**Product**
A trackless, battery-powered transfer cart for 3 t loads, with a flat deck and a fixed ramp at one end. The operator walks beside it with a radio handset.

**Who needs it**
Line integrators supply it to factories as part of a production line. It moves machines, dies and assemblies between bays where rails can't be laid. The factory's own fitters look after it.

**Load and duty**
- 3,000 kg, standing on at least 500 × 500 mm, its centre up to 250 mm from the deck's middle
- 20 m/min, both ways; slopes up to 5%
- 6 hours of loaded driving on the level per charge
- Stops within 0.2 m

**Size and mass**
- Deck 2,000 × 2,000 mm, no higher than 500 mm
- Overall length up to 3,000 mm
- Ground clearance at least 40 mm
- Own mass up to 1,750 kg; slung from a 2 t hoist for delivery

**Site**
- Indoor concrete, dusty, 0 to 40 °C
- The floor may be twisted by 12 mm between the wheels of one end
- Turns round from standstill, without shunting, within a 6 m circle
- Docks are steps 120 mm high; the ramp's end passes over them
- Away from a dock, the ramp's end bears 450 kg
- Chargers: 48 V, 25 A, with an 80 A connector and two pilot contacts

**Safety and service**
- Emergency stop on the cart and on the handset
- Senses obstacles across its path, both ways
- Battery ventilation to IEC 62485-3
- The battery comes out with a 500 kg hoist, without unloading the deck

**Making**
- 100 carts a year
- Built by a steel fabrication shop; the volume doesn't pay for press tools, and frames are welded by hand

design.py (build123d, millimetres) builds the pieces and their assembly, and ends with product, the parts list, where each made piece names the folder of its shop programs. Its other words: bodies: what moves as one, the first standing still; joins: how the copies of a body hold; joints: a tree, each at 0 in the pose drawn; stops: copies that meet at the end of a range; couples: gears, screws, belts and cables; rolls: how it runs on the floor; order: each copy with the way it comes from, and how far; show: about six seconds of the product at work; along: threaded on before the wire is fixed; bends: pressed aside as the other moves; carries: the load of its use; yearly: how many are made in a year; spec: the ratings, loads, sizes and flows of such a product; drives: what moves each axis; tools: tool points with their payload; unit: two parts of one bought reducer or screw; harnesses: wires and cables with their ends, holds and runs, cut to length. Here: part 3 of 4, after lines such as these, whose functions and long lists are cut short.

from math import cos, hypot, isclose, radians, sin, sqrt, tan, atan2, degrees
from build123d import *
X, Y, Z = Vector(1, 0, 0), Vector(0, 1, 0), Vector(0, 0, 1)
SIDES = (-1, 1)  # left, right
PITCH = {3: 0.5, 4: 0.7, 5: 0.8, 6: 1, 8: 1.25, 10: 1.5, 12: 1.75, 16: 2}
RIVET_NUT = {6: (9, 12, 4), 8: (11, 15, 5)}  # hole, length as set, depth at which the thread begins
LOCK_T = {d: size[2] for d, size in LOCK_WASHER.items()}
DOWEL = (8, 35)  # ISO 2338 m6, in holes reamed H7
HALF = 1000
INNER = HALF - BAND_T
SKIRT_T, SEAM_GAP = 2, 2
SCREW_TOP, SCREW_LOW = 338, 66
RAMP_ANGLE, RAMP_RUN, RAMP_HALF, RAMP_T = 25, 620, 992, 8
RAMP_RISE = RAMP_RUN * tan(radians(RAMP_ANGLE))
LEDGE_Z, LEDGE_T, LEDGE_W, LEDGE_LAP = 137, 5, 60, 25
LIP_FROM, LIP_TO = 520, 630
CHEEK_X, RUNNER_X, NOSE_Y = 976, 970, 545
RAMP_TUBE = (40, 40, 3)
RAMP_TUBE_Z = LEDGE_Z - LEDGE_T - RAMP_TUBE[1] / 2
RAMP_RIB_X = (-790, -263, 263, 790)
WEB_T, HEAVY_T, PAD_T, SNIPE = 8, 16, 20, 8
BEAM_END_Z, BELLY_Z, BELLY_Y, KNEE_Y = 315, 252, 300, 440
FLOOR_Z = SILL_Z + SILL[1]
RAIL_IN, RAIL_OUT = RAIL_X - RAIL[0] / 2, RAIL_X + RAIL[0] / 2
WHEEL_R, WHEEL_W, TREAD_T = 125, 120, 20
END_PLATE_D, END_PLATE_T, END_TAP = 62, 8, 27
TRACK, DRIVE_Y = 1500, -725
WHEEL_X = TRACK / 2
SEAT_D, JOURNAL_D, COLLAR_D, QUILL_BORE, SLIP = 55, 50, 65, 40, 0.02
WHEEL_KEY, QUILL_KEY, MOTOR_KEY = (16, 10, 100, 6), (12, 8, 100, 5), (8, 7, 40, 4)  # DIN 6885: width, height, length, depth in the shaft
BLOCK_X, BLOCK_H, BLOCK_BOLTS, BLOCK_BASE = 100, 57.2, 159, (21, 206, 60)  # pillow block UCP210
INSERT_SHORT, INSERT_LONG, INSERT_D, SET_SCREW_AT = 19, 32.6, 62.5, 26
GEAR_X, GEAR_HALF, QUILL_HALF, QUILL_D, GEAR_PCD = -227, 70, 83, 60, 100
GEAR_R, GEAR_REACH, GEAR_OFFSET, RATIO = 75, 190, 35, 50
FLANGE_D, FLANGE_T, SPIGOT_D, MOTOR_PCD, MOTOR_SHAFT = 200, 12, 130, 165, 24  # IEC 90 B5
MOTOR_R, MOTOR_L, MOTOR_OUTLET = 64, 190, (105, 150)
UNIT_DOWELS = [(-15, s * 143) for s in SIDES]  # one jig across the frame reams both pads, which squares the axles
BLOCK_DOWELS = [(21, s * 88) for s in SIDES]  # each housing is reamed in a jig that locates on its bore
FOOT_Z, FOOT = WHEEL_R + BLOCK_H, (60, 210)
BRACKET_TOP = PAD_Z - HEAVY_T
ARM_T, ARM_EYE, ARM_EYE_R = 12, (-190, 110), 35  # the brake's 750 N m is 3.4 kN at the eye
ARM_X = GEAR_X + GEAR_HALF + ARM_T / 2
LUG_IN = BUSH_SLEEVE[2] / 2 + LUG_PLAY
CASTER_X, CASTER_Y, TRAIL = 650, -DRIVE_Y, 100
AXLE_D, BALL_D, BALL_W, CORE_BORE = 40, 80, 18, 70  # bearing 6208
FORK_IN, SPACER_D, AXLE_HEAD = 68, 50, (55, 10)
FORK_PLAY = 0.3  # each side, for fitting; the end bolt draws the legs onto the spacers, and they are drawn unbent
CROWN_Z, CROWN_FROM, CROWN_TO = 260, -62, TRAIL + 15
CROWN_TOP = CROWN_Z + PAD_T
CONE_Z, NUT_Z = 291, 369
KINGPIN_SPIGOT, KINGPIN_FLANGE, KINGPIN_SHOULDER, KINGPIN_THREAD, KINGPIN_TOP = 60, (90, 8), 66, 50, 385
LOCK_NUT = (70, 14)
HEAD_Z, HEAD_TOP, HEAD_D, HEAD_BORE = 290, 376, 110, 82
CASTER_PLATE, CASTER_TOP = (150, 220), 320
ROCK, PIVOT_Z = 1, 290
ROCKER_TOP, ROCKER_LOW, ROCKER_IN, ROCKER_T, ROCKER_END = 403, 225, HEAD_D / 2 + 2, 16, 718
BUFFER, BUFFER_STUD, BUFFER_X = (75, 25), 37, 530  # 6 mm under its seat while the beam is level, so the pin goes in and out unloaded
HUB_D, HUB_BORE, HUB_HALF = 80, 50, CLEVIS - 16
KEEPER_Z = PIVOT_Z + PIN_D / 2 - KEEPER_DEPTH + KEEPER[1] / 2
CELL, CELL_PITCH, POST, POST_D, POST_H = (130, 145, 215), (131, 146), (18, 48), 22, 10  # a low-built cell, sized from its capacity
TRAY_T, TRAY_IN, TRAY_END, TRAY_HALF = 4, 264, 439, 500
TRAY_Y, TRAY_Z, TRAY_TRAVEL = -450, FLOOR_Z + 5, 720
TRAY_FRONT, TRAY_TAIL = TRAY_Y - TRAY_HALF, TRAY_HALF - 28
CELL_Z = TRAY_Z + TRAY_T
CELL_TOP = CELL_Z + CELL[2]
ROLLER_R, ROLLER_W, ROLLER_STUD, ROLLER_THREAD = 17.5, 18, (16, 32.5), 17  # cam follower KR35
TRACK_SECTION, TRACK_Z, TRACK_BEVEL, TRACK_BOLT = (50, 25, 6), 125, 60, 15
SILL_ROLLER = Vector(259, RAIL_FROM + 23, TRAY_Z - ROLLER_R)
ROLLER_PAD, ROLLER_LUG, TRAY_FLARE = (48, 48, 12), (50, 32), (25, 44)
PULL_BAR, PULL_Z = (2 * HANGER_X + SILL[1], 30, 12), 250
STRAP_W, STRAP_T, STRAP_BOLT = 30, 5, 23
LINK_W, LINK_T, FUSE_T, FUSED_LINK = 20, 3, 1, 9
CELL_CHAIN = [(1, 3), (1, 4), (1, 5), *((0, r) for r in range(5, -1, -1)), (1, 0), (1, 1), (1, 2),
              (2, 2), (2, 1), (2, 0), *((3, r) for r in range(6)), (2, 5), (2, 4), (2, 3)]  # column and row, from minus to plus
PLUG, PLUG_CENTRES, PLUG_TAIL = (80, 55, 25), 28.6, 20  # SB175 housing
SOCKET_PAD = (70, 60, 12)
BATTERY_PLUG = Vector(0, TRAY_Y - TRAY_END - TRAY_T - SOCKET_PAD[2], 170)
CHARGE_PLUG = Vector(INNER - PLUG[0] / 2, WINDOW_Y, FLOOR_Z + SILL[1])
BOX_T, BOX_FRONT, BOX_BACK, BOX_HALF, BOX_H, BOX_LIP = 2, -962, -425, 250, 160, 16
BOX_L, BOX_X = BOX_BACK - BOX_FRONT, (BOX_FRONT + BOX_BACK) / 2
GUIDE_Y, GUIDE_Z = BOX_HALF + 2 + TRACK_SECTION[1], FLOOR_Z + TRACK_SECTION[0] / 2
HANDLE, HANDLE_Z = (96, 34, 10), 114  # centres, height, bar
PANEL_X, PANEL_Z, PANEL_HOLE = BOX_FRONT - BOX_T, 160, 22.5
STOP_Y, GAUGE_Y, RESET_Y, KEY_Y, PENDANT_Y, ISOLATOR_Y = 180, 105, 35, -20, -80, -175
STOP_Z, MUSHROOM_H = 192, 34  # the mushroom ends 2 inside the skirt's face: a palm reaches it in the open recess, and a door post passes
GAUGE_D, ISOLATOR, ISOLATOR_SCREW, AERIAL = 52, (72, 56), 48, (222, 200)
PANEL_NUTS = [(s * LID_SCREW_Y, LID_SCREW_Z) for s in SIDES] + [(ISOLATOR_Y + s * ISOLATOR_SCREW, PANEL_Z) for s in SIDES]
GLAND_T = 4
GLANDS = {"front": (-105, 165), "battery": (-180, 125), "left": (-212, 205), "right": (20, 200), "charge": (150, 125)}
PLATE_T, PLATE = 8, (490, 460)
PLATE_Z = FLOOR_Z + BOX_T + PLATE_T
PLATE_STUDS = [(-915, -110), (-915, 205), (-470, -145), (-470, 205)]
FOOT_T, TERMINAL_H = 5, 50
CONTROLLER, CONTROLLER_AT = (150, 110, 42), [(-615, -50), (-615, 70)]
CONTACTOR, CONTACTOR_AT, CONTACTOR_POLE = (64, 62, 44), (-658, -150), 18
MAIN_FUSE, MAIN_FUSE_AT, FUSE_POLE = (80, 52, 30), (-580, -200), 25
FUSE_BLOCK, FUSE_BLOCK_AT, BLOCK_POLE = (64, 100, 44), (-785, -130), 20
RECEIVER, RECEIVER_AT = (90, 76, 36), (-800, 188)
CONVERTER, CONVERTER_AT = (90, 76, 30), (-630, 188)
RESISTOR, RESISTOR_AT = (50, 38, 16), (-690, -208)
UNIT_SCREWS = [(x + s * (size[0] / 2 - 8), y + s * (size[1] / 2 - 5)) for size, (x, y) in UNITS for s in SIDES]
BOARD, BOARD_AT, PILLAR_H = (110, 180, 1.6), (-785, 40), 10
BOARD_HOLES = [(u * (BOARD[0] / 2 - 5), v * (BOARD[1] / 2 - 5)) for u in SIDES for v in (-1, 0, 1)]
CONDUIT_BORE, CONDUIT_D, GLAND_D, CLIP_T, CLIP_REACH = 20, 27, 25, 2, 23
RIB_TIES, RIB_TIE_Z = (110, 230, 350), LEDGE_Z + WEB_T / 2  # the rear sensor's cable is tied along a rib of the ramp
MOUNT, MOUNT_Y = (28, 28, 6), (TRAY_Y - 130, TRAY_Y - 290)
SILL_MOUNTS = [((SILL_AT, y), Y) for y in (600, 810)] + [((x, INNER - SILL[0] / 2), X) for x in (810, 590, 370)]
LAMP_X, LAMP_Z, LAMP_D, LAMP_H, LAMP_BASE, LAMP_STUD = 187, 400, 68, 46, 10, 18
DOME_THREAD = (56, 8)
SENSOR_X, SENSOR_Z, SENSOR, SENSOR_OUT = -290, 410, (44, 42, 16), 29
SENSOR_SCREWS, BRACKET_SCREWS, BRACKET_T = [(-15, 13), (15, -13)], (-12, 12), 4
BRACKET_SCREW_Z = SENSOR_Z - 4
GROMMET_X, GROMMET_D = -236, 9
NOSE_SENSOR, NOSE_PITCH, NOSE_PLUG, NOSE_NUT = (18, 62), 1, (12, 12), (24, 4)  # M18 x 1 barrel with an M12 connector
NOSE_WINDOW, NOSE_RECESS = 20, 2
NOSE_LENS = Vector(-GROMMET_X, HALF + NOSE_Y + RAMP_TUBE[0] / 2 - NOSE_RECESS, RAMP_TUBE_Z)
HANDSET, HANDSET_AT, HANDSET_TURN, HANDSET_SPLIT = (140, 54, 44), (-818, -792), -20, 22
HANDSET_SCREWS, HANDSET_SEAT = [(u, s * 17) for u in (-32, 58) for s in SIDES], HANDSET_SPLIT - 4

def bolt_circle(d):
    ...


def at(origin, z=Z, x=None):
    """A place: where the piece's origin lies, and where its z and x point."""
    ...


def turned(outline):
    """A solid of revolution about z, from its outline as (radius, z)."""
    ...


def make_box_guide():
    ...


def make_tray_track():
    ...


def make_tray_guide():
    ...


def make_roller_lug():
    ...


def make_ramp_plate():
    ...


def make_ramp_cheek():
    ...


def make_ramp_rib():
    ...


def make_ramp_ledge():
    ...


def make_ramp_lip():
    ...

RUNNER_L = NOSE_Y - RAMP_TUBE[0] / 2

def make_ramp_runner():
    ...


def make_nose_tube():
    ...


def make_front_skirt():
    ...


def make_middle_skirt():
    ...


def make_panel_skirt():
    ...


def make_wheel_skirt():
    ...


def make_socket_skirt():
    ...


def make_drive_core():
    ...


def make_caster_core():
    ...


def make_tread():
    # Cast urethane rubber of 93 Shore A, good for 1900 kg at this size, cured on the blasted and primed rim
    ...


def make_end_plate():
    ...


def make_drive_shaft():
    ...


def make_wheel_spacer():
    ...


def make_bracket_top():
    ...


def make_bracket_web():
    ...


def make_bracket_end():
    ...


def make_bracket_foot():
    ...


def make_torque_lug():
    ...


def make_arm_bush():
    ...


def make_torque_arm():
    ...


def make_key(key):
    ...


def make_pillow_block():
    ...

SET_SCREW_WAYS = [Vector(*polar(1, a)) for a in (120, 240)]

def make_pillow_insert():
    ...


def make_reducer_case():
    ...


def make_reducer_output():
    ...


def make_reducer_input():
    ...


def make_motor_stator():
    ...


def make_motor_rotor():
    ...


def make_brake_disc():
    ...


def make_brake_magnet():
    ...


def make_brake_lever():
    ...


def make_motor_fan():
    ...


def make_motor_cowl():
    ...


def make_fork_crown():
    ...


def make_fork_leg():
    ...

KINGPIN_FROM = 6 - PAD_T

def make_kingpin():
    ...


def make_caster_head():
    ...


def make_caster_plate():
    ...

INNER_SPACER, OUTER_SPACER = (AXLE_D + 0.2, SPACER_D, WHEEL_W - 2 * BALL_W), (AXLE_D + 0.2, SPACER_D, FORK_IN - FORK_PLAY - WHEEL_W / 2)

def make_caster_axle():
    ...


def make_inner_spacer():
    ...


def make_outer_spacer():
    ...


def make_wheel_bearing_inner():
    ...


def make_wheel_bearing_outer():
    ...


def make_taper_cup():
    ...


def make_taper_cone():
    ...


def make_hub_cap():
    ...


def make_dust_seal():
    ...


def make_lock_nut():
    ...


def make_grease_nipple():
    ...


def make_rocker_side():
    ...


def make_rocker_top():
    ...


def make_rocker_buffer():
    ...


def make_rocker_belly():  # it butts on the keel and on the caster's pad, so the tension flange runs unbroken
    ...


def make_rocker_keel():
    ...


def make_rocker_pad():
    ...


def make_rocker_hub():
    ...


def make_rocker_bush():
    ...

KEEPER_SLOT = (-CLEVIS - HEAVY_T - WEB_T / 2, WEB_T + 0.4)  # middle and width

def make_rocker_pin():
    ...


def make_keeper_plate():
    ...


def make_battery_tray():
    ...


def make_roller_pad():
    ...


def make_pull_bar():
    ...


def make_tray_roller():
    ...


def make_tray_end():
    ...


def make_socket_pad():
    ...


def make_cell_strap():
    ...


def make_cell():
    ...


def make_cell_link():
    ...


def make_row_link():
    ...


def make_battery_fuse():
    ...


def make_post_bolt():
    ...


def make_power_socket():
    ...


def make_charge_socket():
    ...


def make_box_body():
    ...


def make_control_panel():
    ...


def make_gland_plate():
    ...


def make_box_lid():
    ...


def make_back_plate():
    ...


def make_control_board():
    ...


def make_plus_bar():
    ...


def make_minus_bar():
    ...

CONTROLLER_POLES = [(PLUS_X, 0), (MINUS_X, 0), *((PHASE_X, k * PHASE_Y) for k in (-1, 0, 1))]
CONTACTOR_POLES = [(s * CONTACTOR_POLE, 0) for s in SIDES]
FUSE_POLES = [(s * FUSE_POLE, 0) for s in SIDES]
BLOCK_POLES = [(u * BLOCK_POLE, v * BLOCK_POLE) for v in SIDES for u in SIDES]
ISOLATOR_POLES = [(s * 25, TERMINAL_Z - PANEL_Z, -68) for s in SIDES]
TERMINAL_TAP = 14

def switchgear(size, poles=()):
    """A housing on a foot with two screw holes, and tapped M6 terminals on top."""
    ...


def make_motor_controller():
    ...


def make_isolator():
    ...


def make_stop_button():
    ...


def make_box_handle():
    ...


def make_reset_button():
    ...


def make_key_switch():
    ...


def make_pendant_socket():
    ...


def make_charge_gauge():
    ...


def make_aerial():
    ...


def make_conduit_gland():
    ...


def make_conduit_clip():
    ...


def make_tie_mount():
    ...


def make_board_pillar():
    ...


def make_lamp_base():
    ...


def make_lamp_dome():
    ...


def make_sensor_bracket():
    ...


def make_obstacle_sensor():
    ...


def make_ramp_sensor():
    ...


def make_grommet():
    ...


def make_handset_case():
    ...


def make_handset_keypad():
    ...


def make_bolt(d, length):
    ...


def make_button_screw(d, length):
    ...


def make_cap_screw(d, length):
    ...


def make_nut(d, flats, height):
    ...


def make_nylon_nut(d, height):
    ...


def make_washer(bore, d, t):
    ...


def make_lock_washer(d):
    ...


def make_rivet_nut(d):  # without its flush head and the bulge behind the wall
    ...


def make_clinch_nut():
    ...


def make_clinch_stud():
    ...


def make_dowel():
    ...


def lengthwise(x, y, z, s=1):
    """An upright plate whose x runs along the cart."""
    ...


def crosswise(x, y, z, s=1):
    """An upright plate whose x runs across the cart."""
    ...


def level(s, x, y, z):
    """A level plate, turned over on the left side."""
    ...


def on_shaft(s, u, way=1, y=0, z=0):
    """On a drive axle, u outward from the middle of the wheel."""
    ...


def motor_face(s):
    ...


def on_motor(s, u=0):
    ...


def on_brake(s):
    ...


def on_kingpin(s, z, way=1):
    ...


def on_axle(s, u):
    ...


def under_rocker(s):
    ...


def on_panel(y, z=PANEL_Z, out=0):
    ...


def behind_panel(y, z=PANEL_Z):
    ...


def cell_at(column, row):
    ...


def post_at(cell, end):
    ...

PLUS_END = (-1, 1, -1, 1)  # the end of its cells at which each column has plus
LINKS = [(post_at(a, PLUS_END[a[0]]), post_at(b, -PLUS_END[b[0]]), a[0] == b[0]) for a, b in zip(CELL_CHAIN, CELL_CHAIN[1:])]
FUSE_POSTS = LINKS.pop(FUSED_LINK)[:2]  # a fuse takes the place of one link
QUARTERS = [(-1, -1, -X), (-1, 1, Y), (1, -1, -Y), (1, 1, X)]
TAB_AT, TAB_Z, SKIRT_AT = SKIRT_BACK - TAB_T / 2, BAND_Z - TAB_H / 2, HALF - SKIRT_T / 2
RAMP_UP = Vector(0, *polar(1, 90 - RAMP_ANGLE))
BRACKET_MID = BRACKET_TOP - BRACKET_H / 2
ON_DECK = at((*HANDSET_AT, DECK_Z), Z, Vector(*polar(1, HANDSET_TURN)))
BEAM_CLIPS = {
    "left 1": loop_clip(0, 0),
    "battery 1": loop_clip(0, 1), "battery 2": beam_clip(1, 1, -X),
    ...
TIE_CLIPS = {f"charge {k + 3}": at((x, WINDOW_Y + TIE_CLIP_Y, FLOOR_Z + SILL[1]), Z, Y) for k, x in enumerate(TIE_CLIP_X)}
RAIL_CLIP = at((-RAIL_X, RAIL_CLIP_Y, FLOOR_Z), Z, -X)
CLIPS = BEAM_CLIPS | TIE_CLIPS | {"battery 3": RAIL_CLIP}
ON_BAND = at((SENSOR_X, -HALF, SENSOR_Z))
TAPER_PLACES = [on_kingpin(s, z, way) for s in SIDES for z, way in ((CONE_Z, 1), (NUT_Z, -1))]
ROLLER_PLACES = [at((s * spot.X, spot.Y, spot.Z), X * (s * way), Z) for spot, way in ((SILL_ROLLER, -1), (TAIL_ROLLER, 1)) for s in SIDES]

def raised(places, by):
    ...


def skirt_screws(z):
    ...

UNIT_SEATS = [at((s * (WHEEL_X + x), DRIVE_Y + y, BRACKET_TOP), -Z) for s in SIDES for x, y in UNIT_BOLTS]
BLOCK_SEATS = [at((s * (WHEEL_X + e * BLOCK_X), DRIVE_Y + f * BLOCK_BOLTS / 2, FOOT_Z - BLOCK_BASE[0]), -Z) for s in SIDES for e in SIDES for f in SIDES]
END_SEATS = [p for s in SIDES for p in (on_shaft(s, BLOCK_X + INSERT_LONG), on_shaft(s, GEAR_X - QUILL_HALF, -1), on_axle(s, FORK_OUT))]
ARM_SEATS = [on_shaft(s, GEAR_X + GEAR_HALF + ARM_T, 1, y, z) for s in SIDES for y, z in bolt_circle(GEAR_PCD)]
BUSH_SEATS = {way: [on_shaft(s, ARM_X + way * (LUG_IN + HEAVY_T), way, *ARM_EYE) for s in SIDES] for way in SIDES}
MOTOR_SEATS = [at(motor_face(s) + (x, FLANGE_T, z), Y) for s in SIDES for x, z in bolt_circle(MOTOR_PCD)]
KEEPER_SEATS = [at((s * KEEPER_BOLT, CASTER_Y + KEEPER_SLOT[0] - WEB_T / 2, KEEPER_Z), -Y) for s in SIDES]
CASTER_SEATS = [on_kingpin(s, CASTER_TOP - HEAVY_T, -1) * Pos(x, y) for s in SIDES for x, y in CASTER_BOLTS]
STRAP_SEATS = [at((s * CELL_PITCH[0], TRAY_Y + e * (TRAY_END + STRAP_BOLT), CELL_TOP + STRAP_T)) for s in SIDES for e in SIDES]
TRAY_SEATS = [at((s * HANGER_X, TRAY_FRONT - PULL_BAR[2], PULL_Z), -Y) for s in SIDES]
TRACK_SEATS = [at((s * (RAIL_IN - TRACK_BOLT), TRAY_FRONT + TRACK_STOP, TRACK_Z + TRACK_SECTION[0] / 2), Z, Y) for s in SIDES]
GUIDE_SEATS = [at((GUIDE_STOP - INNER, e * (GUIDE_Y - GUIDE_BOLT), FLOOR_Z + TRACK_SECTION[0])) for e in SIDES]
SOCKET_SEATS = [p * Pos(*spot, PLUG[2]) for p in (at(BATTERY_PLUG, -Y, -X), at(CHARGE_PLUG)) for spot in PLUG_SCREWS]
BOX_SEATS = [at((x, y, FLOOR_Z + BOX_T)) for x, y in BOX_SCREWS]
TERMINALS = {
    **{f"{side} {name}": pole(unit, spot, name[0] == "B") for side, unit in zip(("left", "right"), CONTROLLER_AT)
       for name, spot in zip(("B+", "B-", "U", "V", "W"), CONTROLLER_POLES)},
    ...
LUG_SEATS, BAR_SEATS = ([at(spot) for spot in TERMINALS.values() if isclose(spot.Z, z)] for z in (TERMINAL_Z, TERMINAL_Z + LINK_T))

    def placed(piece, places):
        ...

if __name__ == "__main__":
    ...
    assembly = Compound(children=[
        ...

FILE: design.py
        *placed(make_box_guide(), [at((-INNER, e * GUIDE_Y, GUIDE_Z), -Y * e) for e in SIDES]),  # Box guide
        *placed(make_tray_track(), [at((s * RAIL_IN, TRAY_FRONT, TRACK_Z), -X * s) for s in SIDES]),  # Tray track
        *placed(make_tray_guide(), [level(s, RAIL_IN, TRAY_FRONT, TRACK_Z) for s in SIDES]),  # Tray guide
        *placed(make_roller_lug(), [lengthwise(s * (SILL_ROLLER.X + HEAVY_T / 2), SILL_ROLLER.Y, SILL_ROLLER.Z) for s in SIDES]),  # Roller lug

        at(Vector(0, HALF + RAMP_RUN / 2, LEDGE_Z + RAMP_RISE / 2) + RAMP_UP * (RAMP_T / 2), RAMP_UP) * make_ramp_plate(),  # Ramp plate-1
        *placed(make_ramp_cheek(), [lengthwise(s * CHEEK_X, HALF, LEDGE_Z) for s in SIDES]),  # Ramp cheek
        *placed(make_ramp_rib(), [lengthwise(x, HALF, LEDGE_Z) for x in RAMP_RIB_X]),  # Ramp rib
        *placed(make_ramp_ledge(), [level(s, HALF, HALF, LEDGE_Z - LEDGE_T / 2) for s in SIDES]),  # Ramp ledge
        at((0, HALF + (LIP_FROM + LIP_TO) / 2, LEDGE_Z - LEDGE_T / 2)) * make_ramp_lip(),  # Ramp lip-1
        *placed(make_ramp_runner(), [at((s * RUNNER_X, HALF + RUNNER_L / 2, RAMP_TUBE_Z), Z, Y) for s in SIDES]),  # Ramp runner
        at((0, HALF + NOSE_Y, RAMP_TUBE_Z)) * make_nose_tube(),  # Nose tube-1

        *placed(make_front_skirt(), [crosswise(0, -SKIRT_AT, 0, s) for s in SIDES]),  # Front skirt
        *placed(make_wheel_skirt(), [lengthwise(s * SKIRT_AT, 0, 0, e) for s, e, _ in QUARTERS[:3]]),  # Wheel skirt
        lengthwise(SKIRT_AT, 0, 0) * make_socket_skirt(),  # Socket skirt-1
        lengthwise(SKIRT_AT, 0, 0) * make_middle_skirt(),  # Middle skirt-1
        lengthwise(-SKIRT_AT, 0, 0) * make_panel_skirt(),  # Panel skirt-1
        *placed(make_button_screw(6, 10), skirt_screws(SCREW_TOP)),  # Skirt screw
        *placed(make_button_screw(6, 16), skirt_screws(SCREW_LOW)),  # Sill screw
        *placed(make_rivet_nut(6), [*raised(skirt_screws(SCREW_LOW), -SKIRT_T), *raised(BOX_SEATS, -BOX_T), *TIE_CLIPS.values(),
                                    *raised(SOCKET_SEATS[2:], -PLUG[2]), RAIL_CLIP]),  # Rivet nut
        *placed(make_rivet_nut(8), raised(TRAY_SEATS, -PULL_BAR[2])),  # Rail nut

        *placed(make_bracket_top(), [level(s, WHEEL_X, DRIVE_Y, BRACKET_TOP + HEAVY_T / 2) for s in SIDES]),  # Bracket top
        *placed(make_bracket_web(), [lengthwise(s * (WHEEL_X + e * BLOCK_X), DRIVE_Y, BRACKET_MID) for s in SIDES for e in SIDES]),  # Bracket web
        *placed(make_bracket_end(), [crosswise(s * WHEEL_X, DRIVE_Y + e * (FOOT[1] + HEAVY_T) / 2, BRACKET_MID) for s in SIDES for e in SIDES]),  # Bracket end
        *placed(make_bracket_foot(), [at((s * (WHEEL_X + e * BLOCK_X), DRIVE_Y, FOOT_Z + PAD_T / 2), Z, X * (s * e)) for s in SIDES for e in SIDES]),  # Bracket foot
        *placed(make_torque_lug(), [lengthwise(s * (WHEEL_X + ARM_X + e * (LUG_IN + HEAVY_T / 2)), DRIVE_Y + ARM_EYE[0], WHEEL_R + ARM_EYE[1])
                                    for s in SIDES for e in SIDES]),  # Torque lug
        *placed(make_dowel(), [at((s * (WHEEL_X + x), DRIVE_Y + y, BEAM_END_Z - DOWEL[1] - 1)) for s in SIDES for x, y in UNIT_DOWELS]),  # Unit dowel
        *placed(make_dowel(), [at((s * (WHEEL_X + e * (BLOCK_X + x)), DRIVE_Y + y, FOOT_Z + PAD_T - DOWEL[1])) for s in SIDES for e in SIDES for x, y in BLOCK_DOWELS]),  # Block dowel
        *placed(make_lock_washer(12), UNIT_SEATS),  # Unit washer
        *placed(make_bolt(12, 35), raised(UNIT_SEATS, LOCK_T[12])),  # Unit bolt
        *placed(make_drive_shaft(), [on_shaft(s, 0) for s in SIDES]),  # Drive shaft
        *placed(make_drive_core(), [on_shaft(s, 0) for s in SIDES]),  # Drive core
        *placed(make_tread(), [on_shaft(s, 0) for s in SIDES] + [on_axle(s, 0) for s in SIDES]),  # Tread
        *placed(make_key(WHEEL_KEY), [at((s * WHEEL_X, DRIVE_Y, WHEEL_R + SEAT_D / 2 - WHEEL_KEY[3])) for s in SIDES]),  # Wheel key
        *placed(make_key(QUILL_KEY), [at((s * (WHEEL_X + GEAR_X), DRIVE_Y, WHEEL_R + QUILL_BORE / 2 - QUILL_KEY[3])) for s in SIDES]),  # Reducer key
        *placed(make_wheel_spacer(), [on_shaft(s, WHEEL_W / 2) for s in SIDES]),  # Wheel spacer
        *placed(make_pillow_block(), [on_shaft(s, e * BLOCK_X, e) for s in SIDES for e in SIDES]),  # Pillow block
        *placed(make_pillow_insert(), [on_shaft(s, e * BLOCK_X, e) for s in SIDES for e in SIDES]),  # Pillow insert
        *placed(turned([(0, 0), (4, 0), (4, -7.4), (3.4, -8), (0, -8)]),
                [on_shaft(s, e * BLOCK_X, e) * at(way * (JOURNAL_D / 2 + 8) + Z * SET_SCREW_AT, way, Z) for s in SIDES for e in SIDES for way in SET_SCREW_WAYS]),  # Set screw
        *placed(make_lock_washer(16), BLOCK_SEATS),  # Block washer
        *placed(make_bolt(16, 45), raised(BLOCK_SEATS, LOCK_T[16])),  # Block bolt
        *placed(make_end_plate(), END_SEATS),  # End plate
        *placed(make_lock_washer(12), raised(END_SEATS, END_PLATE_T)),  # End washer
        *placed(make_bolt(12, 30), raised(END_SEATS, END_PLATE_T + LOCK_T[12])),  # End bolt
        *placed(make_reducer_case(), [at((s * (WHEEL_X + GEAR_X), DRIVE_Y, WHEEL_R)) for s in SIDES]),  # Reducer case
        *placed(make_reducer_output(), [on_shaft(s, GEAR_X) for s in SIDES]),  # Reducer output
        *placed(make_reducer_input(), [on_motor(s) for s in SIDES]),  # Reducer input
        *placed(make_torque_arm(), [lengthwise(s * (WHEEL_X + ARM_X), DRIVE_Y, WHEEL_R) for s in SIDES]),  # Torque arm
        *placed(make_lock_washer(10), ARM_SEATS),  # Arm washer
        *placed(make_bolt(10, 30), raised(ARM_SEATS, LOCK_T[10])),  # Arm bolt
        *placed(make_arm_bush(), [on_shaft(s, ARM_X, 1, *ARM_EYE) for s in SIDES]),  # Arm bush
        *placed(make_bolt(16, 100), BUSH_SEATS[-1]),  # Bush bolt
        *placed(make_nylon_nut(16, 19.6), BUSH_SEATS[1]),  # Bush nut
        *placed(make_motor_stator(), [at(motor_face(s), Y, X * s) for s in SIDES]),  # Motor stator
        *placed(make_motor_rotor(), [on_motor(s) for s in SIDES]),  # Motor rotor
        *placed(make_brake_disc(), [on_motor(s, MOTOR_L) for s in SIDES]),  # Brake disc

        *placed(make_brake_magnet(), [on_motor(s, MOTOR_L) for s in SIDES]),  # Brake magnet
        *placed(make_motor_fan(), [on_motor(s, MOTOR_L + 55) for s in SIDES]),  # Motor fan
        *placed(make_brake_lever(), [on_brake(s) for s in SIDES]),  # Brake lever
        *placed(make_motor_cowl(), [on_brake(s) for s in SIDES]),  # Motor cowl
        *placed(make_key(MOTOR_KEY), [at(motor_face(s) + (0, -27, MOTOR_SHAFT / 2 - MOTOR_KEY[3]), Z, Y) for s in SIDES]),  # Motor key
        *placed(make_lock_washer(10), MOTOR_SEATS),  # Motor washer
        *placed(make_cap_screw(10, 30), raised(MOTOR_SEATS, LOCK_T[10])),  # Motor screw

        *placed(make_rocker_side(), [crosswise(0, CASTER_Y + e * (ROCKER_IN + ROCKER_T / 2), PIVOT_Z) for e in SIDES]),  # Rocker side
        at((0, CASTER_Y, ROCKER_TOP - WEB_T / 2)) * make_rocker_top(),  # Rocker top-1
        *placed(make_rocker_belly(), [under_rocker(s) for s in SIDES]),  # Rocker belly
        at((0, CASTER_Y, ROCKER_LOW - WEB_T / 2)) * make_rocker_keel(),  # Rocker keel-1
        *placed(make_rocker_pad(), [on_kingpin(s, CASTER_TOP + PAD_T / 2) for s in SIDES]),  # Rocker pad
        *placed(make_rocker_buffer(), [at((s * BUFFER_X, CASTER_Y, ROCKER_TOP)) for s in SIDES]),  # Rocker buffer
        at((0, CASTER_Y - HUB_HALF, PIVOT_Z), Y, -Z) * make_rocker_hub(),  # Rocker hub-1
        *placed(make_rocker_bush(), [at((0, CASTER_Y + e * HUB_HALF, PIVOT_Z), -Y * e) for e in SIDES]),  # Rocker bush
        at((0, CASTER_Y, PIVOT_Z), Y, Z) * make_rocker_pin(),  # Rocker pin-1
        crosswise(0, CASTER_Y + KEEPER_SLOT[0], KEEPER_Z) * make_keeper_plate(),  # Keeper plate-1
        *placed(make_lock_washer(10), KEEPER_SEATS),  # Keeper washer
        *placed(make_bolt(10, 25), raised(KEEPER_SEATS, LOCK_T[10])),  # Keeper bolt
        *placed(make_caster_head(), [on_kingpin(s, HEAD_Z) for s in SIDES]),  # Caster head
        *placed(make_caster_plate(), [on_kingpin(s, CASTER_TOP - HEAVY_T / 2) for s in SIDES]),  # Caster plate
        *placed(make_hub_cap(), [on_kingpin(s, HEAD_TOP) for s in SIDES]),  # Hub cap
        *placed(make_lock_washer(16), CASTER_SEATS),  # Caster washer
        *placed(make_bolt(16, 40), raised(CASTER_SEATS, LOCK_T[16])),  # Caster bolt
        *placed(make_grease_nipple(), [on_kingpin(s, CROWN_TOP + KINGPIN_FROM, -1) for s in SIDES] + [at((0, CASTER_Y, PIVOT_Z - HUB_D / 2), -Z)]),  # Grease nipple
        *placed(make_fork_crown(), [at((s * CASTER_X, CASTER_Y, CROWN_Z + PAD_T / 2)) for s in SIDES]),  # Fork crown
        *placed(make_fork_leg(), [lengthwise(s * CASTER_X + e * (FORK_IN + HEAVY_T / 2), CASTER_Y + TRAIL, WHEEL_R) for s in SIDES for e in SIDES]),  # Fork leg
        *placed(make_kingpin(), [on_kingpin(s, CROWN_TOP) for s in SIDES]),  # Kingpin
        *placed(make_dust_seal(), [on_kingpin(s, CROWN_TOP) for s in SIDES]),  # Dust seal
        *placed(make_taper_cup(), TAPER_PLACES),  # Taper cup
        *placed(make_taper_cone(), TAPER_PLACES),  # Taper cone
        *placed(make_lock_nut(), [on_kingpin(s, NUT_Z) for s in SIDES]),  # Lock nut
        *placed(make_caster_core(), [on_axle(s, 0) for s in SIDES]),  # Caster core
        *placed(make_caster_axle(), [on_axle(s, 0) for s in SIDES]),  # Caster axle
        *placed(make_inner_spacer(), [on_axle(s, -INNER_SPACER[2] / 2) for s in SIDES]),  # Inner spacer
        *placed(make_outer_spacer(), [on_axle(s, u) for s in SIDES for u in (FORK_PLAY - FORK_IN, WHEEL_W / 2)]),  # Outer spacer
        *placed(make_wheel_bearing_inner(), [on_axle(s, e * (WHEEL_W - BALL_W) / 2) for s in SIDES for e in SIDES]),  # Wheel bearing inner
        *placed(make_wheel_bearing_outer(), [on_axle(s, u) for s in SIDES for u in (-WHEEL_W / 2, WHEEL_W / 2 - BALL_W)]),  # Wheel bearing outer

        at((0, TRAY_Y, TRAY_Z)) * make_battery_tray(),  # Battery tray-1
        *placed(make_tray_end(), [at((0, TRAY_Y + e * TRAY_END, CELL_Z), Z, Y * e) for e in SIDES]),  # Tray end
        at(BATTERY_PLUG + Y * (SOCKET_PAD[2] / 2), -Y, -X) * make_socket_pad(),  # Socket pad-1
        crosswise(0, TRAY_FRONT - PULL_BAR[2] / 2, PULL_Z) * make_pull_bar(),  # Pull bar-1
        *placed(make_roller_pad(), raised(ROLLER_PLACES[2:], -TRAY_T - ROLLER_PAD[2] / 2)),  # Roller pad
        *placed(make_tray_roller(), ROLLER_PLACES),  # Tray roller
        *placed(make_nut(16, 24, 8), [place * at((0, 0, -HEAVY_T), -Z, Y) for place in ROLLER_PLACES]),  # Roller nut
        *placed(make_bolt(10, 65), TRACK_SEATS),  # Track bolt
        *placed(make_nylon_nut(10, 11.4), [seat * at((0, 0, -TRACK_SECTION[0]), -Z) for seat in TRACK_SEATS]),  # Track nut
        *placed(make_cell(), [at(cell_at(*cell), Z, X * PLUS_END[cell[0]]) for cell in CELL_CHAIN]),  # Cell
        *placed(make_cell_strap(), [at((s * CELL_PITCH[0], TRAY_Y, CELL_TOP + STRAP_T / 2)) for s in SIDES]),  # Cell strap
        *placed(make_tie_mount(), [at((CELL_PITCH[0], y, CELL_TOP + STRAP_T)) for y in MOUNT_Y]
                + [at((*spot, FLOOR_Z), Z, along.cross(Z)) for spot, along in SILL_MOUNTS]),  # Tie mount
        *placed(make_bolt(8, 25), STRAP_SEATS + TRAY_SEATS),  # Tray bolt
        *placed(make_nylon_nut(8, 9.2), [at(seat.position - Z * (STRAP_T + TRAY_T), -Z) for seat in STRAP_SEATS]),  # Strap nut
        *placed(make_cell_link(), [at(a, Z, b - a) for a, b, in_line in LINKS if in_line]),  # Cell link
        at(FUSE_POSTS[0], Z, FUSE_POSTS[1] - FUSE_POSTS[0]) * make_battery_fuse(),  # Battery fuse-1
        *placed(make_row_link(), [at(a, Z, b - a) for a, b, in_line in LINKS if not in_line]),  # Row link
        *placed(make_post_bolt(), [at(post_at(CELL_CHAIN[k], -1)) for k in (0, -1)] + [at(post + Z * LINK_T) for link in LINKS for post in link[:2]]
                + [at(post + Z * FUSE_T) for post in FUSE_POSTS]),  # Post bolt
        at(BATTERY_PLUG, -Y, -X) * make_power_socket(),  # Power socket-1
        at(CHARGE_PLUG) * make_charge_socket(),  # Charge socket-1
        *placed(make_cap_screw(6, 35), SOCKET_SEATS),  # Socket screw

        at((BOX_X, 0, FLOOR_Z), Z, Y) * make_box_body(),  # Box body-1
        lengthwise(BOX_FRONT - BOX_T / 2, 0, PANEL_Z) * make_control_panel(),  # Control panel-1
        lengthwise(BOX_BACK + GLAND_T / 2, 0, FLOOR_Z) * make_gland_plate(),  # Gland plate-1
        at((PANEL_X, 0, FLOOR_Z + BOX_H)) * make_box_lid(),  # Box lid-1
        at((BOX_X, 0, PLATE_Z - PLATE_T / 2)) * make_back_plate(),  # Back plate-1
        *placed(make_button_screw(6, 16), BOX_SEATS),  # Box screw
        *placed(make_bolt(8, 25), GUIDE_SEATS),  # Guide bolt
        on_panel(0, HANDLE_Z) * make_box_handle(),  # Box handle-1
        *placed(make_button_screw(5, 10), [behind_panel(s * HANDLE[0] / 2, HANDLE_Z) for s in SIDES]),  # Handle screw
        *placed(make_clinch_stud(), [at((x, y, FLOOR_Z)) for x, y in PLATE_STUDS]),  # Plate stud
        *placed(make_nylon_nut(6, 7), [at((x, y, PLATE_Z)) for x, y in PLATE_STUDS]),  # Plate nut
        *placed(make_clinch_nut(), [behind_panel(y, z) for y, z in PANEL_NUTS]),  # Clinch nut
        *placed(make_button_screw(5, 10), [on_panel(y, z, t) for (y, z), t in zip(PANEL_NUTS, (BOX_T, BOX_T, 4, 4))]),  # Panel screw
        *placed(make_motor_controller(), [at((*spot, PLATE_Z)) for spot in CONTROLLER_AT]),  # Motor controller
        at((*CONTACTOR_AT, PLATE_Z)) * switchgear(CONTACTOR, CONTACTOR_POLES),  # Contactor-1
        at((*MAIN_FUSE_AT, PLATE_Z)) * switchgear(MAIN_FUSE, FUSE_POLES),  # Main fuse-1
        at((*FUSE_BLOCK_AT, PLATE_Z)) * switchgear(FUSE_BLOCK, BLOCK_POLES),  # Fuse block-1
        at((*RECEIVER_AT, PLATE_Z)) * switchgear(RECEIVER),  # Receiver-1
        at((*CONVERTER_AT, PLATE_Z)) * switchgear(CONVERTER),  # Converter-1
        at((*RESISTOR_AT, PLATE_Z)) * switchgear(RESISTOR),  # Precharge resistor-1
        *placed(make_cap_screw(4, 12), [at((x, y, PLATE_Z + FOOT_T)) for x, y in UNIT_SCREWS]),  # Foot screw
        at(TERMINALS["contactor out"] - Z * LINK_T, Z, Y) * make_plus_bar(),  # Plus bar-1
        at(TERMINALS["left B-"] - Z * LINK_T, Z, Y) * make_minus_bar(),  # Minus bar-1
        *placed(make_bolt(6, 12), LUG_SEATS),  # Terminal bolt
        *placed(make_bolt(6, 16), BAR_SEATS),  # Bar bolt with spring washer
        *placed(make_board_pillar(), [at((BOARD_AT[0] + u, BOARD_AT[1] + v, PLATE_Z)) for u, v in BOARD_HOLES]),  # Board pillar
        at((*BOARD_AT, PLATE_Z + PILLAR_H)) * make_control_board(),  # Control board-1
        *placed(make_button_screw(3, 6), [at((BOARD_AT[0] + u, BOARD_AT[1] + v, PLATE_Z + PILLAR_H + BOARD[2])) for u, v in BOARD_HOLES]),  # Board screw
        on_panel(STOP_Y, STOP_Z) * make_stop_button(),  # Stop button-1
        on_panel(GAUGE_Y) * make_charge_gauge(),  # Charge gauge-1
        on_panel(RESET_Y) * make_reset_button(),  # Reset button-1
        on_panel(KEY_Y) * make_key_switch(),  # Key switch-1
        on_panel(PENDANT_Y) * make_pendant_socket(),  # Pendant socket-1
        on_panel(ISOLATOR_Y) * make_isolator(),  # Isolator-1
        on_panel(*AERIAL) * make_aerial(),  # Aerial-1
        *placed(make_nut(22, 26, 4), [behind_panel(STOP_Y, STOP_Z), *[behind_panel(y) for y in (RESET_Y, KEY_Y, PENDANT_Y)]]),  # Panel nut
        behind_panel(GAUGE_Y) * make_washer(GAUGE_D, 62, 8),  # Gauge nut-1
        behind_panel(*AERIAL) * make_nut(6, 10, 3),  # Aerial nut-1
        *placed(make_conduit_gland(), [at((BOX_BACK + GLAND_T, y, z), X) for y, z in GLANDS.values()]),  # Conduit gland
        *placed(make_nut(GLAND_D, 32, 5), [at((BOX_BACK, y, z), -X) for y, z in GLANDS.values()]),  # Gland nut
        *placed(make_conduit_clip(), CLIPS.values()),  # Conduit clip
        *placed(make_button_screw(6, 10), raised(BEAM_CLIPS.values(), CLIP_T)),  # Clip screw
        *placed(make_button_screw(6, 16), raised([*TIE_CLIPS.values(), RAIL_CLIP], CLIP_T)),  # Long clip screw

        at((LAMP_X, -HALF, LAMP_Z), -Y) * make_lamp_base(),  # Lamp base-1
        at((LAMP_X, -HALF - LAMP_BASE, LAMP_Z), -Y) * make_lamp_dome(),  # Lamp dome-1
        at((LAMP_X, -INNER, LAMP_Z), Y) * make_nut(16, 24, 8),  # Lamp nut-1
        ON_BAND * Rot(0, 0, -90) * make_sensor_bracket(),  # Sensor bracket-1
        *placed(make_button_screw(4, 8), [ON_BAND * at((u, -BRACKET_T, BRACKET_SCREW_Z - SENSOR_Z), -Y) for u in BRACKET_SCREWS]),  # Bracket screw
        ON_BAND * Pos(0, -SENSOR_OUT) * make_obstacle_sensor(),  # Obstacle sensor-1
        *placed(make_button_screw(4, 25), [ON_BAND * at((u, v - SENSOR_OUT, -SENSOR[2] / 2), -Z) for u, v in SENSOR_SCREWS]),  # Sensor screw
        *placed(make_nylon_nut(4, 5), [ON_BAND * Pos(u, v - SENSOR_OUT, SENSOR[2] / 2 + BRACKET_T) for u, v in SENSOR_SCREWS]),  # Sensor nut
        at(NOSE_LENS, Y) * make_ramp_sensor(),  # Ramp sensor-1
        at(NOSE_LENS - Y * (RAMP_TUBE[0] - NOSE_RECESS), -Y) * make_nut(NOSE_SENSOR[0], *NOSE_NUT),  # Ramp sensor nut-1
        *placed(make_grommet(), [at((GROMMET_X, -HALF, SENSOR_Z), -Y), at((-GROMMET_X, HALF, RIB_TIE_Z), Y)]),  # Grommet
        ON_DECK * make_handset_case(),  # Handset case-1
        ON_DECK * Pos(0, 0, HANDSET_SPLIT) * make_handset_keypad(),  # Handset keypad-1
        *placed(make_cap_screw(4, 12), [ON_DECK * at((u, v, HANDSET_SEAT), -Z) for u, v in HANDSET_SCREWS]),  # Handset screw
    ])


# ======== Pieces

YELLOW, GREY, BLACK = "#f2b205 paint", "#d2d3cf paint", "black paint"
S235, S355, DC01 = "mild steel S235", "structural steel S355", "steel DC01"


def made(material, finish, *names):
    return {name: {"folder": name.lower().replace(" ", "_"), "material": material, "finish": finish} for name in names}


def bought(name, finish, grams, material="steel", threads=()):
    return {"bought": name, "finish": finish, "grams": grams, "material": material, **({"threads": list(threads)} if threads else {})}


def thread(d, start, run, male=False, pitch=None):
    return {"male": male, "d": d, "pitch": pitch or PITCH[d], "from": list(Vector(start)), "to": list(Vector(start) + run)}


def terminal_threads(poles):
    return [thread(6, (x, y, TERMINAL_H), -Z * TERMINAL_TAP) for x, y in poles]


REDUCER = "helical-bevel reducer 50:1, 600 N m, 900 N m in an emergency stop, hollow shaft 40 H7, input IEC 90 B5, lip seals"
MOTOR = "brushless DC brake motor 48 V 1200 W 1500 rpm IP54, Hall sensors, spring brake 24 V 15 N m with lockable hand release, cranked lever"
PILLOW, BALL_BEARING = "pillow block bearing UCP210, sealed", "ball bearing 6208-2RS"
TAPER_BEARING = "tapered roller bearing 32011X"
LAMP, REMOTE = "LED warning lamp with sounder 24 V 3 W, screw terminals", "radio remote handset, six buttons and stop, with its cells"
BARREL = [thread(22, (0, 0, 0), -Z * 14, True, 1)]
GEAR_THREADS = ([thread(10, (x, GEAR_REACH, GEAR_OFFSET + z), -Y * 22) for x, z in bolt_circle(MOTOR_PCD)]
                + [thread(10, (s * GEAR_HALF, y, z), X * (-21 * s)) for s in SIDES for y, z in bolt_circle(GEAR_PCD)])

PIECES = {
    **made(S235, YELLOW, "Deck plate", "Front band", "Vent band", "Rear wall", "Corner post", "Corner cap", "Beam web", "Beam flange", "Beam rib",
           "Cross beam", "Stiffener", "Rear stiffener", "Outrigger", "Bulkhead", "Pivot boss", "Rocker stop", "Buffer seat", "Drive pad", "Pad gusset",
           "Front sill", "Side sill", "Rear sill", "Battery rail", "Hanger", "Front hanger", "Floor tie", "Rear tie", "Socket seat", "Skirt tab", "Seam tab",
           "Tie bar", "Loop bar", "Box cleat", "Box guide", "Tray track", "Tray guide", "Roller lug",
           "Ramp plate", "Ramp cheek", "Ramp rib", "Ramp ledge", "Ramp lip", "Ramp runner", "Nose tube"),
    **made(S355, YELLOW, "Lifting lug", "Rocker side", "Rocker top", "Rocker belly", "Rocker keel", "Rocker pad", "Rocker hub"),
    **made(DC01, YELLOW, "Front skirt", "Wheel skirt", "Socket skirt", "Middle skirt", "Panel skirt"),
    **made(S235, BLACK, "Bracket top", "Bracket web", "Bracket end", "Bracket foot", "Torque lug", "Torque arm",
           "Battery tray", "Tray end", "Socket pad", "Roller pad", "Pull bar", "Cell strap"),
    **made(S355, BLACK, "Fork crown", "Fork leg", "Kingpin", "Caster head", "Caster plate"),
    **made("cast steel", "dark grey paint", "Drive core", "Caster core"),  # ZG55, normalised by the foundry
    **made("rubber PU", "#b5651d rubber", "Tread"),
    **made("alloy steel 42CrMo4", "blackened steel", "Drive shaft", "Rocker pin", "Caster axle"),  # from tempered bar
    **made(S235, "zinc steel", "Wheel spacer", "Inner spacer", "Outer spacer", "End plate", "Keeper plate", "Sensor bracket"),
    **made("phosphor bronze", "bronze", "Rocker bush"),
    **made("copper", "tin", "Plus bar", "Minus bar"),
    **made(DC01, GREY, "Box body", "Control panel", "Box lid"),
    **made(S235, GREY, "Gland plate"),
    **made("aluminium 5052-H32", "aluminium", "Back plate"),
    **made("FR4", "green plastic", "Control board"),
    **{name: {"bought": size, "finish": "zinc steel"} for name, size in {
        "Skirt screw": "ISO7380 M6x10", "Sill screw": "ISO7380 M6x16", "Box screw": "ISO7380 M6x16", "Clip screw": "ISO7380 M6x10",
        "Long clip screw": "ISO7380 M6x16", "Panel screw": "ISO7380 M5x10", "Handle screw": "ISO7380 M5x10", "Bracket screw": "ISO7380 M4x8",
        "Sensor screw": "ISO7380 M4x25", "Board screw": "ISO7380 M3x6", "Unit bolt": "ISO4017 M12x35", "Block bolt": "ISO4017 M16x45",
        "End bolt": "ISO4017 M12x30", "Arm bolt": "ISO4017 M10x30", "Keeper bolt": "ISO4017 M10x25", "Caster bolt": "ISO4017 M16x40",
        "Tray bolt": "ISO4017 M8x25", "Track bolt": "ISO4017 M10x65", "Guide bolt": "ISO4017 M8x25", "Terminal bolt": "ISO4017 M6x12", "Set screw": "ISO4026 M8x8",
        "Bar bolt with spring washer": "ISO4017 M6x16",
        "Motor screw": "ISO4762 M10x30", "Socket screw": "ISO4762 M6x35", "Foot screw": "ISO4762 M4x12", "Handset screw": "ISO4762 M4x12",
        "Unit dowel": "ISO2338 8x35", "Block dowel": "ISO2338 8x35", "Plate stud": "STUD M6x20", "Clinch nut": "CLINCH M5",
        "Plate nut": "ISO7040 M6", "Sensor nut": "ISO10511 M4", "Strap nut": "ISO7040 M8", "Track nut": "ISO7040 M10", "Bush nut": "ISO7040 M16",
        "Aerial nut": "ISO4035 M6"}.items()},  # terminal bolts have captive spring washers, the other small screws a locking patch
    **{f"{use} washer": bought(f"wedge lock washer pair DIN 25201 M{d}", "zinc steel", grams)
       for d, grams, uses in ((10, 2, ("Arm", "Motor", "Keeper")), (12, 9, ("Unit", "End")), (16, 13, ("Block", "Caster"))) for use in uses},
    **{name: bought(f"flush rivet nut M{d}", "zinc steel", grams, threads=[thread(d, -Z * RIVET_NUT[d][2], -Z * (RIVET_NUT[d][1] - RIVET_NUT[d][2]))])
       for name, d, grams in (("Rivet nut", 6, 3), ("Rail nut", 8, 5))},
    "Wheel key": bought("parallel key DIN 6885 A 16x10x100", "steel", 120),
    "Reducer key": bought("parallel key DIN 6885 A 12x8x100", "steel", 73),
    "Motor key": bought("parallel key DIN 6885 A 8x7x40", "steel", 17),
    "Pillow block": bought(PILLOW, "#2f5d50 paint", 2200, "cast iron"),
    "Pillow insert": bought(PILLOW, "steel", 500, threads=[thread(8, way * (INSERT_D / 2) + Z * SET_SCREW_AT, way * -6.2) for way in SET_SCREW_WAYS]),
    "Reducer case": bought(REDUCER, "#4a6f8f paint", 22000, "cast iron", GEAR_THREADS),
    "Reducer output": bought(REDUCER, "steel", 4000),
    "Reducer input": bought(REDUCER, "steel", 950),
    "Arm bush": bought("rubber-metal bush 16x45x40/46, 6 kN radial", "blackened steel", 230),
    "Bush bolt": bought("hexagon bolt with shank ISO 4014 M16 x 100, 8.8", "zinc steel", 185, threads=[thread(16, -Z * 100, Z * 38, True)]),
    "Motor stator": bought(MOTOR, "#33363a paint", 9500, "aluminium"),
    "Motor rotor": bought(MOTOR, "steel", 4200),
    "Brake disc": bought(MOTOR, "#6b4226 plastic", 250, "phenolic laminate"),
    "Brake magnet": bought(MOTOR, "zinc steel", 2500),
    "Brake lever": bought(MOTOR, "zinc steel", 180),
    "Motor fan": bought(MOTOR, "black plastic", 30, "PA6"),
    "Motor cowl": bought(MOTOR, "#33363a paint", 550),
    "Taper cup": bought(f"{TAPER_BEARING}, cup", "steel", 180),
    "Taper cone": bought(f"{TAPER_BEARING}, cone with rollers", "steel", 380),
    "Wheel bearing inner": bought(BALL_BEARING, "steel", 170),
    "Wheel bearing outer": bought(BALL_BEARING, "steel", 200),
    "Dust seal": bought("V-ring seal VA-90", "black rubber", 20, "rubber NBR"),
    "Lock nut": bought("self-locking shaft nut GUK M50x1.5", "zinc steel", 170, threads=[thread(KINGPIN_THREAD, (0, 0, 0), Z * LOCK_NUT[1], pitch=1.5)]),
    "Hub cap": bought("pressed grease cap for a 90 mm bore", "zinc steel", 80),
    "Rocker buffer": bought("rubber-metal buffer 75 x 25, 70 Shore A, stud M12 x 37", "black rubber", 250, "rubber NR", [thread(12, (0, 0, 0), -Z * BUFFER_STUD, True)]),
    "Grease nipple": bought("grease nipple DIN 71412 A M8", "brass", 6, threads=[thread(8, (0, 0, 0), -Z * 6, True)]),
    "Cell": bought("sealed gel lead-acid traction battery cell 2 V 180 Ah", "#1f7a62 plastic", 11500, "PP",
                   [thread(8, (s * POST[0], s * POST[1], CELL[2] + POST_H), -Z * 19) for s in SIDES]),
    "Cell link": bought("insulated flexible cell connector 35 mm2, 62 mm centres", "black plastic", 45, "copper"),
    "Row link": bought("insulated flexible cell connector 35 mm2, 131 mm centres", "black plastic", 75, "copper"),
    "Post bolt": bought("pole screw M8 x 16 with insulated head and locking patch", "black plastic", 14, threads=[thread(8, (0, 0, 0), -Z * 16, True)]),
    "Battery fuse": bought("ignition-protected ANL fuse 125 A 80 V in its insulating boot", "black plastic", 40, "copper"),
    "Tray roller": bought("cam follower KR35, sealed", "steel", 170, threads=[thread(ROLLER_STUD[0], -Z * ROLLER_STUD[1], Z * ROLLER_THREAD, True, 1.5)]),
    "Roller nut": bought("thin nut M16x1.5", "zinc steel", 18, threads=[thread(ROLLER_STUD[0], (0, 0, 0), Z * 8, pitch=1.5)]),
    "Power socket": bought("battery connector SB175", "blue plastic", 160, "PC"),
    "Charge socket": bought("charging connector SBE80 with two auxiliary contacts", "red plastic", 130, "PC"),
    "Motor controller": bought("brushless motor controller 48 V, 35 A, 70 A peak", "aluminium", 1100, "aluminium", terminal_threads(CONTROLLER_POLES)),
    "Contactor": bought("DC contactor 100 A 80 V, coil 24 V, with auxiliary contact NC", "black plastic", 380, "PBT-GF30 V0", terminal_threads(CONTACTOR_POLES)),
    "Main fuse": bought("fuse holder with fuse 80 A 80 V", "black plastic", 90, "PBT-GF30 V0", terminal_threads(FUSE_POLES)),
    "Fuse block": bought("feed-through fuse block with fuses 5 A and 30 A, 80 V", "black plastic", 220, "PBT-GF30 V0", terminal_threads(BLOCK_POLES)),
    "Precharge resistor": bought("precharge resistor 220 ohm 25 W, aluminium housed", "aluminium", 40, "aluminium"),
    "Receiver": bought("radio receiver 24 V, five relays, start relay and stop relay 5 A", "#e0661c plastic", 300, "PA6-GF30"),
    "Converter": bought("DC-DC converter 48 V to 24 V 5 A", "aluminium", 300, "aluminium"),
    "Isolator": bought("battery isolator switch 48 V 150 A", "red plastic", 350, "PA6-GF30 V0", [thread(6, spot, -Y * TERMINAL_TAP) for spot in ISOLATOR_POLES]),
    "Stop button": bought("emergency stop switch 22 mm, latching mushroom 40, NC", "red plastic", 55, "PA6", BARREL),
    "Reset button": bought("push switch 22 mm, NO", "green plastic", 30, "PA6", BARREL),
    "Key switch": bought("key switch 22 mm 80 V 5 A", "chrome", 60, "zinc", BARREL),
    "Pendant socket": bought("pendant socket 22 mm 10-pin 5 A, with bridging cap", "chrome", 50, "zinc", BARREL),
    "Charge gauge": bought("battery charge gauge 48 V, 52 mm", "black plastic", 90, "ABS", [thread(GAUGE_D, (0, 0, 0), -Z * 14, True, 1.5)]),
    "Aerial": bought("stub aerial 433 MHz with coax lead", "black plastic", 12, "ABS", [thread(6, (0, 0, 0), -Z * 12, True)]),
    "Box handle": bought("bow handle 96 mm, M5", "black plastic", 35, "aluminium", [thread(5, (s * HANDLE[0] / 2, 0, 0), Z * 12) for s in SIDES]),
    "Panel nut": bought("panel nut M22x1", "zinc steel", 6, threads=[thread(22, (0, 0, 0), Z * 4, pitch=1)]),
    "Gauge nut": bought("ring nut M52x1.5", "black plastic", 8, "PA6", [thread(GAUGE_D, (0, 0, 0), Z * 8, pitch=1.5)]),
    "Board pillar": bought("hex pillar M3x10, male and female", "brass", 2, "brass", [thread(3, (0, 0, 0), -Z * 6, True), thread(3, (0, 0, PILLAR_H), -Z * 7)]),
    "Conduit gland": bought("conduit gland M25x1.5", "black plastic", 20, "PA6", [thread(GLAND_D, (0, 0, 0), -Z * 10, True, 1.5)]),
    "Gland nut": bought("gland lock nut M25x1.5", "black plastic", 3, "PA6", [thread(GLAND_D, (0, 0, 0), Z * 5, pitch=1.5)]),
    "Tie mount": bought("self-adhesive cable tie mount 28 x 28", "white plastic", 2, "PA6"),
    "Conduit clip": bought("lined pipe clip DIN 3016, 27 x 15", "zinc steel", 20),
    "Grommet": bought("cable grommet 4 x 9", "black rubber", 1, "rubber EPDM"),
    "Lamp base": bought(LAMP, "black plastic", 70, "ABS",
                        [thread(16, (0, 0, 0), -Z * LAMP_STUD, True, 1.5), thread(DOME_THREAD[0], Z * LAMP_BASE, Z * DOME_THREAD[1], True, 1.5)]),
    "Lamp nut": bought("lock nut M16x1.5", "zinc steel", 18, threads=[thread(16, (0, 0, 0), Z * 8, pitch=1.5)]),
    "Lamp dome": bought(LAMP, "#c4161c plastic", 50, "PC", [thread(DOME_THREAD[0], (0, 0, 0), Z * (DOME_THREAD[1] + 3), pitch=1.5)]),
    "Obstacle sensor": bought("infrared obstacle sensor 24 V PNP, on while clear, 0.3 to 3 m", "black plastic", 60, "ABS"),
    "Ramp sensor": bought("infrared obstacle sensor M18x1 with M12 connector, 24 V PNP, on while clear, range set from 0.3 to 3 m", "nickel", 55, "brass",
                          [thread(NOSE_SENSOR[0], (0, 0, 0), -Z * NOSE_SENSOR[1], True, NOSE_PITCH)]),
    "Ramp sensor nut": bought("lock nut M18x1", "nickel", 8, "brass", [thread(NOSE_SENSOR[0], (0, 0, 0), Z * NOSE_NUT[1], pitch=NOSE_PITCH)]),
    "Handset case": bought(REMOTE, "black plastic", 190, "PA6-GF30"),
    "Handset keypad": bought(REMOTE, "#e8401c plastic", 70, "PA6-GF30", [thread(4, (u, v, 0), Z * 12) for u, v in HANDSET_SCREWS]),
}


# ======== Bodies and joins

def copies(piece, count, first=1):
    return [f"{piece}-{k}" for k in range(first, first + count)]


def side_copies(s, piece, count):
    """The copies of one side, where each side has count of them."""
    return copies(piece, count, 1 + count * (s > 0))


def one(s, piece):
    return side_copies(s, piece, 1)[0]


def ones(s, *pieces):
    return [one(s, piece) for piece in pieces]


def shaft_ends(s):
    return [side_copies(s, piece, 3) for piece in ("End plate", "End washer", "End bolt")]


def joined(how, host, others):
    return [[other, host, how] for other in others]


HAND = {-1: "left", 1: "right"}
CROSS_MEMBERS = [*copies("Cross beam", 4), "Bulkhead-1"]
RIVET_NUTS = [(copies("Rivet nut", 6), "Front sill-1", -Y), (copies("Rivet nut", 8, 7), "Side sill-1", -X), (copies("Rivet nut", 8, 15), "Side sill-2", X),
              (copies("Rivet nut", 2, 23), "Side sill-1", Z), (copies("Rivet nut", 3, 25), "Rear tie-1", Z), (copies("Rivet nut", 2, 28), "Socket seat-1", Z),
              (["Rivet nut-30"], "Battery rail-1", Z), *[(ones(s, "Rail nut"), one(s, "Front hanger"), -Y) for s in SIDES]]
BODIES = {"frame": [], "rocker": ["Rocker top-1", "Rocker hub-1", "Rocker keel-1", "Grease nipple-3", *copies("Taper cup", 4), *copies("Caster washer", 8), *copies("Caster bolt", 8),
                                  *[copy for s in SIDES for copy in ones(s, "Rocker side", "Rocker belly", "Rocker pad", "Rocker bush", "Rocker buffer",
                                                                         "Caster head", "Caster plate", "Hub cap")]]}
BANDS = {-1: "Vent band-1", 1: "Vent band-2"}
# All welds are MAG fillets and butt seams; the deck is stitched from below.
JOINS = [
    *joined("weld", "Deck plate-1", [*copies("Beam web", 4), *copies("Beam rib", 8), *copies("Cross beam", 4), *copies("Bulkhead", 2), *copies("Stiffener", 14),
                                     *copies("Rear stiffener", 2), *copies("Outrigger", 8), *copies("Lifting lug", 4), *copies("Rocker stop", 2),
                                     *copies("Buffer seat", 2), *copies("Front hanger", 2), *copies("Pad gusset", 4), "Tie bar-1",
                                     "Front band-1", *BANDS.values(), "Rear wall-1"]),
    *joined("weld", "Front band-1", [*copies("Skirt tab", 4), "Seam tab-5", *copies("Beam web", 4), "Stiffener-1", "Stiffener-6", "Corner post-1", "Corner post-3"]),
    *joined("weld", "Rear wall-1", [*copies("Beam web", 4), *copies("Beam flange", 2), *copies("Rear stiffener", 2), "Rear sill-1", "Corner post-2", "Corner post-4",
                                    *copies("Ramp rib", 4), *copies("Ramp runner", 2), "Ramp plate-1"]),
    *joined("weld", "Front sill-1", ["Corner cap-5", "Corner cap-7", *copies("Battery rail", 2), *copies("Roller lug", 2)]),
    *joined("weld", "Rear tie-1", [*copies("Battery rail", 2), "Side sill-1", "Socket seat-1"]),
    ["Socket seat-1", "Side sill-2", "weld"],
    *joined("weld", "Cross beam-1", ["Stiffener-1", "Stiffener-6"]),
    *[[f"Stiffener-{k + row}", member, "weld"] for row in (2, 7, 11) for k in range(4) for member in CROSS_MEMBERS[k:k + 2]],
    *[[*ones(s, "Pivot boss", "Bulkhead"), "weld"] for s in SIDES],

    *[[f"Corner cap-{k + low}", f"Corner post-{k}", "weld"] for k in range(1, 5) for low in (0, 4)],
    *joined("weld", "Ramp plate-1", [*copies("Ramp rib", 4), *copies("Ramp cheek", 2), "Ramp lip-1"]),
    *joined("weld", "Ramp lip-1", [*copies("Ramp rib", 4), *copies("Ramp ledge", 2), "Nose tube-1"]),
    *joined("weld", "Nose tube-1", copies("Ramp runner", 2)),
    *[join for side in copies("Rocker side", 2) for join in joined("weld", side, ["Rocker hub-1", "Rocker top-1", "Rocker keel-1", *copies("Rocker belly", 2), *copies("Rocker pad", 2)])],
    *[[one(s, "Rocker belly"), other, "weld"] for s in SIDES for other in ("Rocker keel-1", one(s, "Rocker pad"))],  # from below: a butt seam, and a fillet of 6 mm throat
    *joined("press", "Rocker hub-1", copies("Rocker bush", 2)),
    *joined("weld", "Battery tray-1", [*copies("Tray end", 2), *copies("Roller pad", 2), "Pull bar-1"]),
    ["Socket pad-1", "Tray end-1", "weld"],
    *[[f"Loop bar-{k}", beam, "weld"] for k in (1, 2) for beam in CROSS_MEMBERS[k:k + 2]],
    *[[f"{piece}-{k}", f"Floor tie-{k}", "weld"] for k in (1, 2) for piece in ("Box cleat", "Box guide")],
    *joined("weld", "Side sill-1", copies("Box guide", 2)),
    *[[nut, host, "crimp"] for nuts, host, _ in RIVET_NUTS for nut in nuts],  # upset in the tube's wall
    *joined("weld", "Box body-1", ["Control panel-1", "Gland plate-1"]),
    *joined("press", "Box body-1", copies("Plate stud", 4)),
    *joined("press", "Control panel-1", copies("Clinch nut", 4)),
    *joined("glue", "Cell strap-2", copies("Tie mount", 2)),
    *joined("glue", "Side sill-2", copies("Tie mount", 2, 3)),
    *joined("glue", "Rear sill-1", copies("Tie mount", 3, 5)),
    ["Handset case-1", "Deck plate-1", "rests"],
]
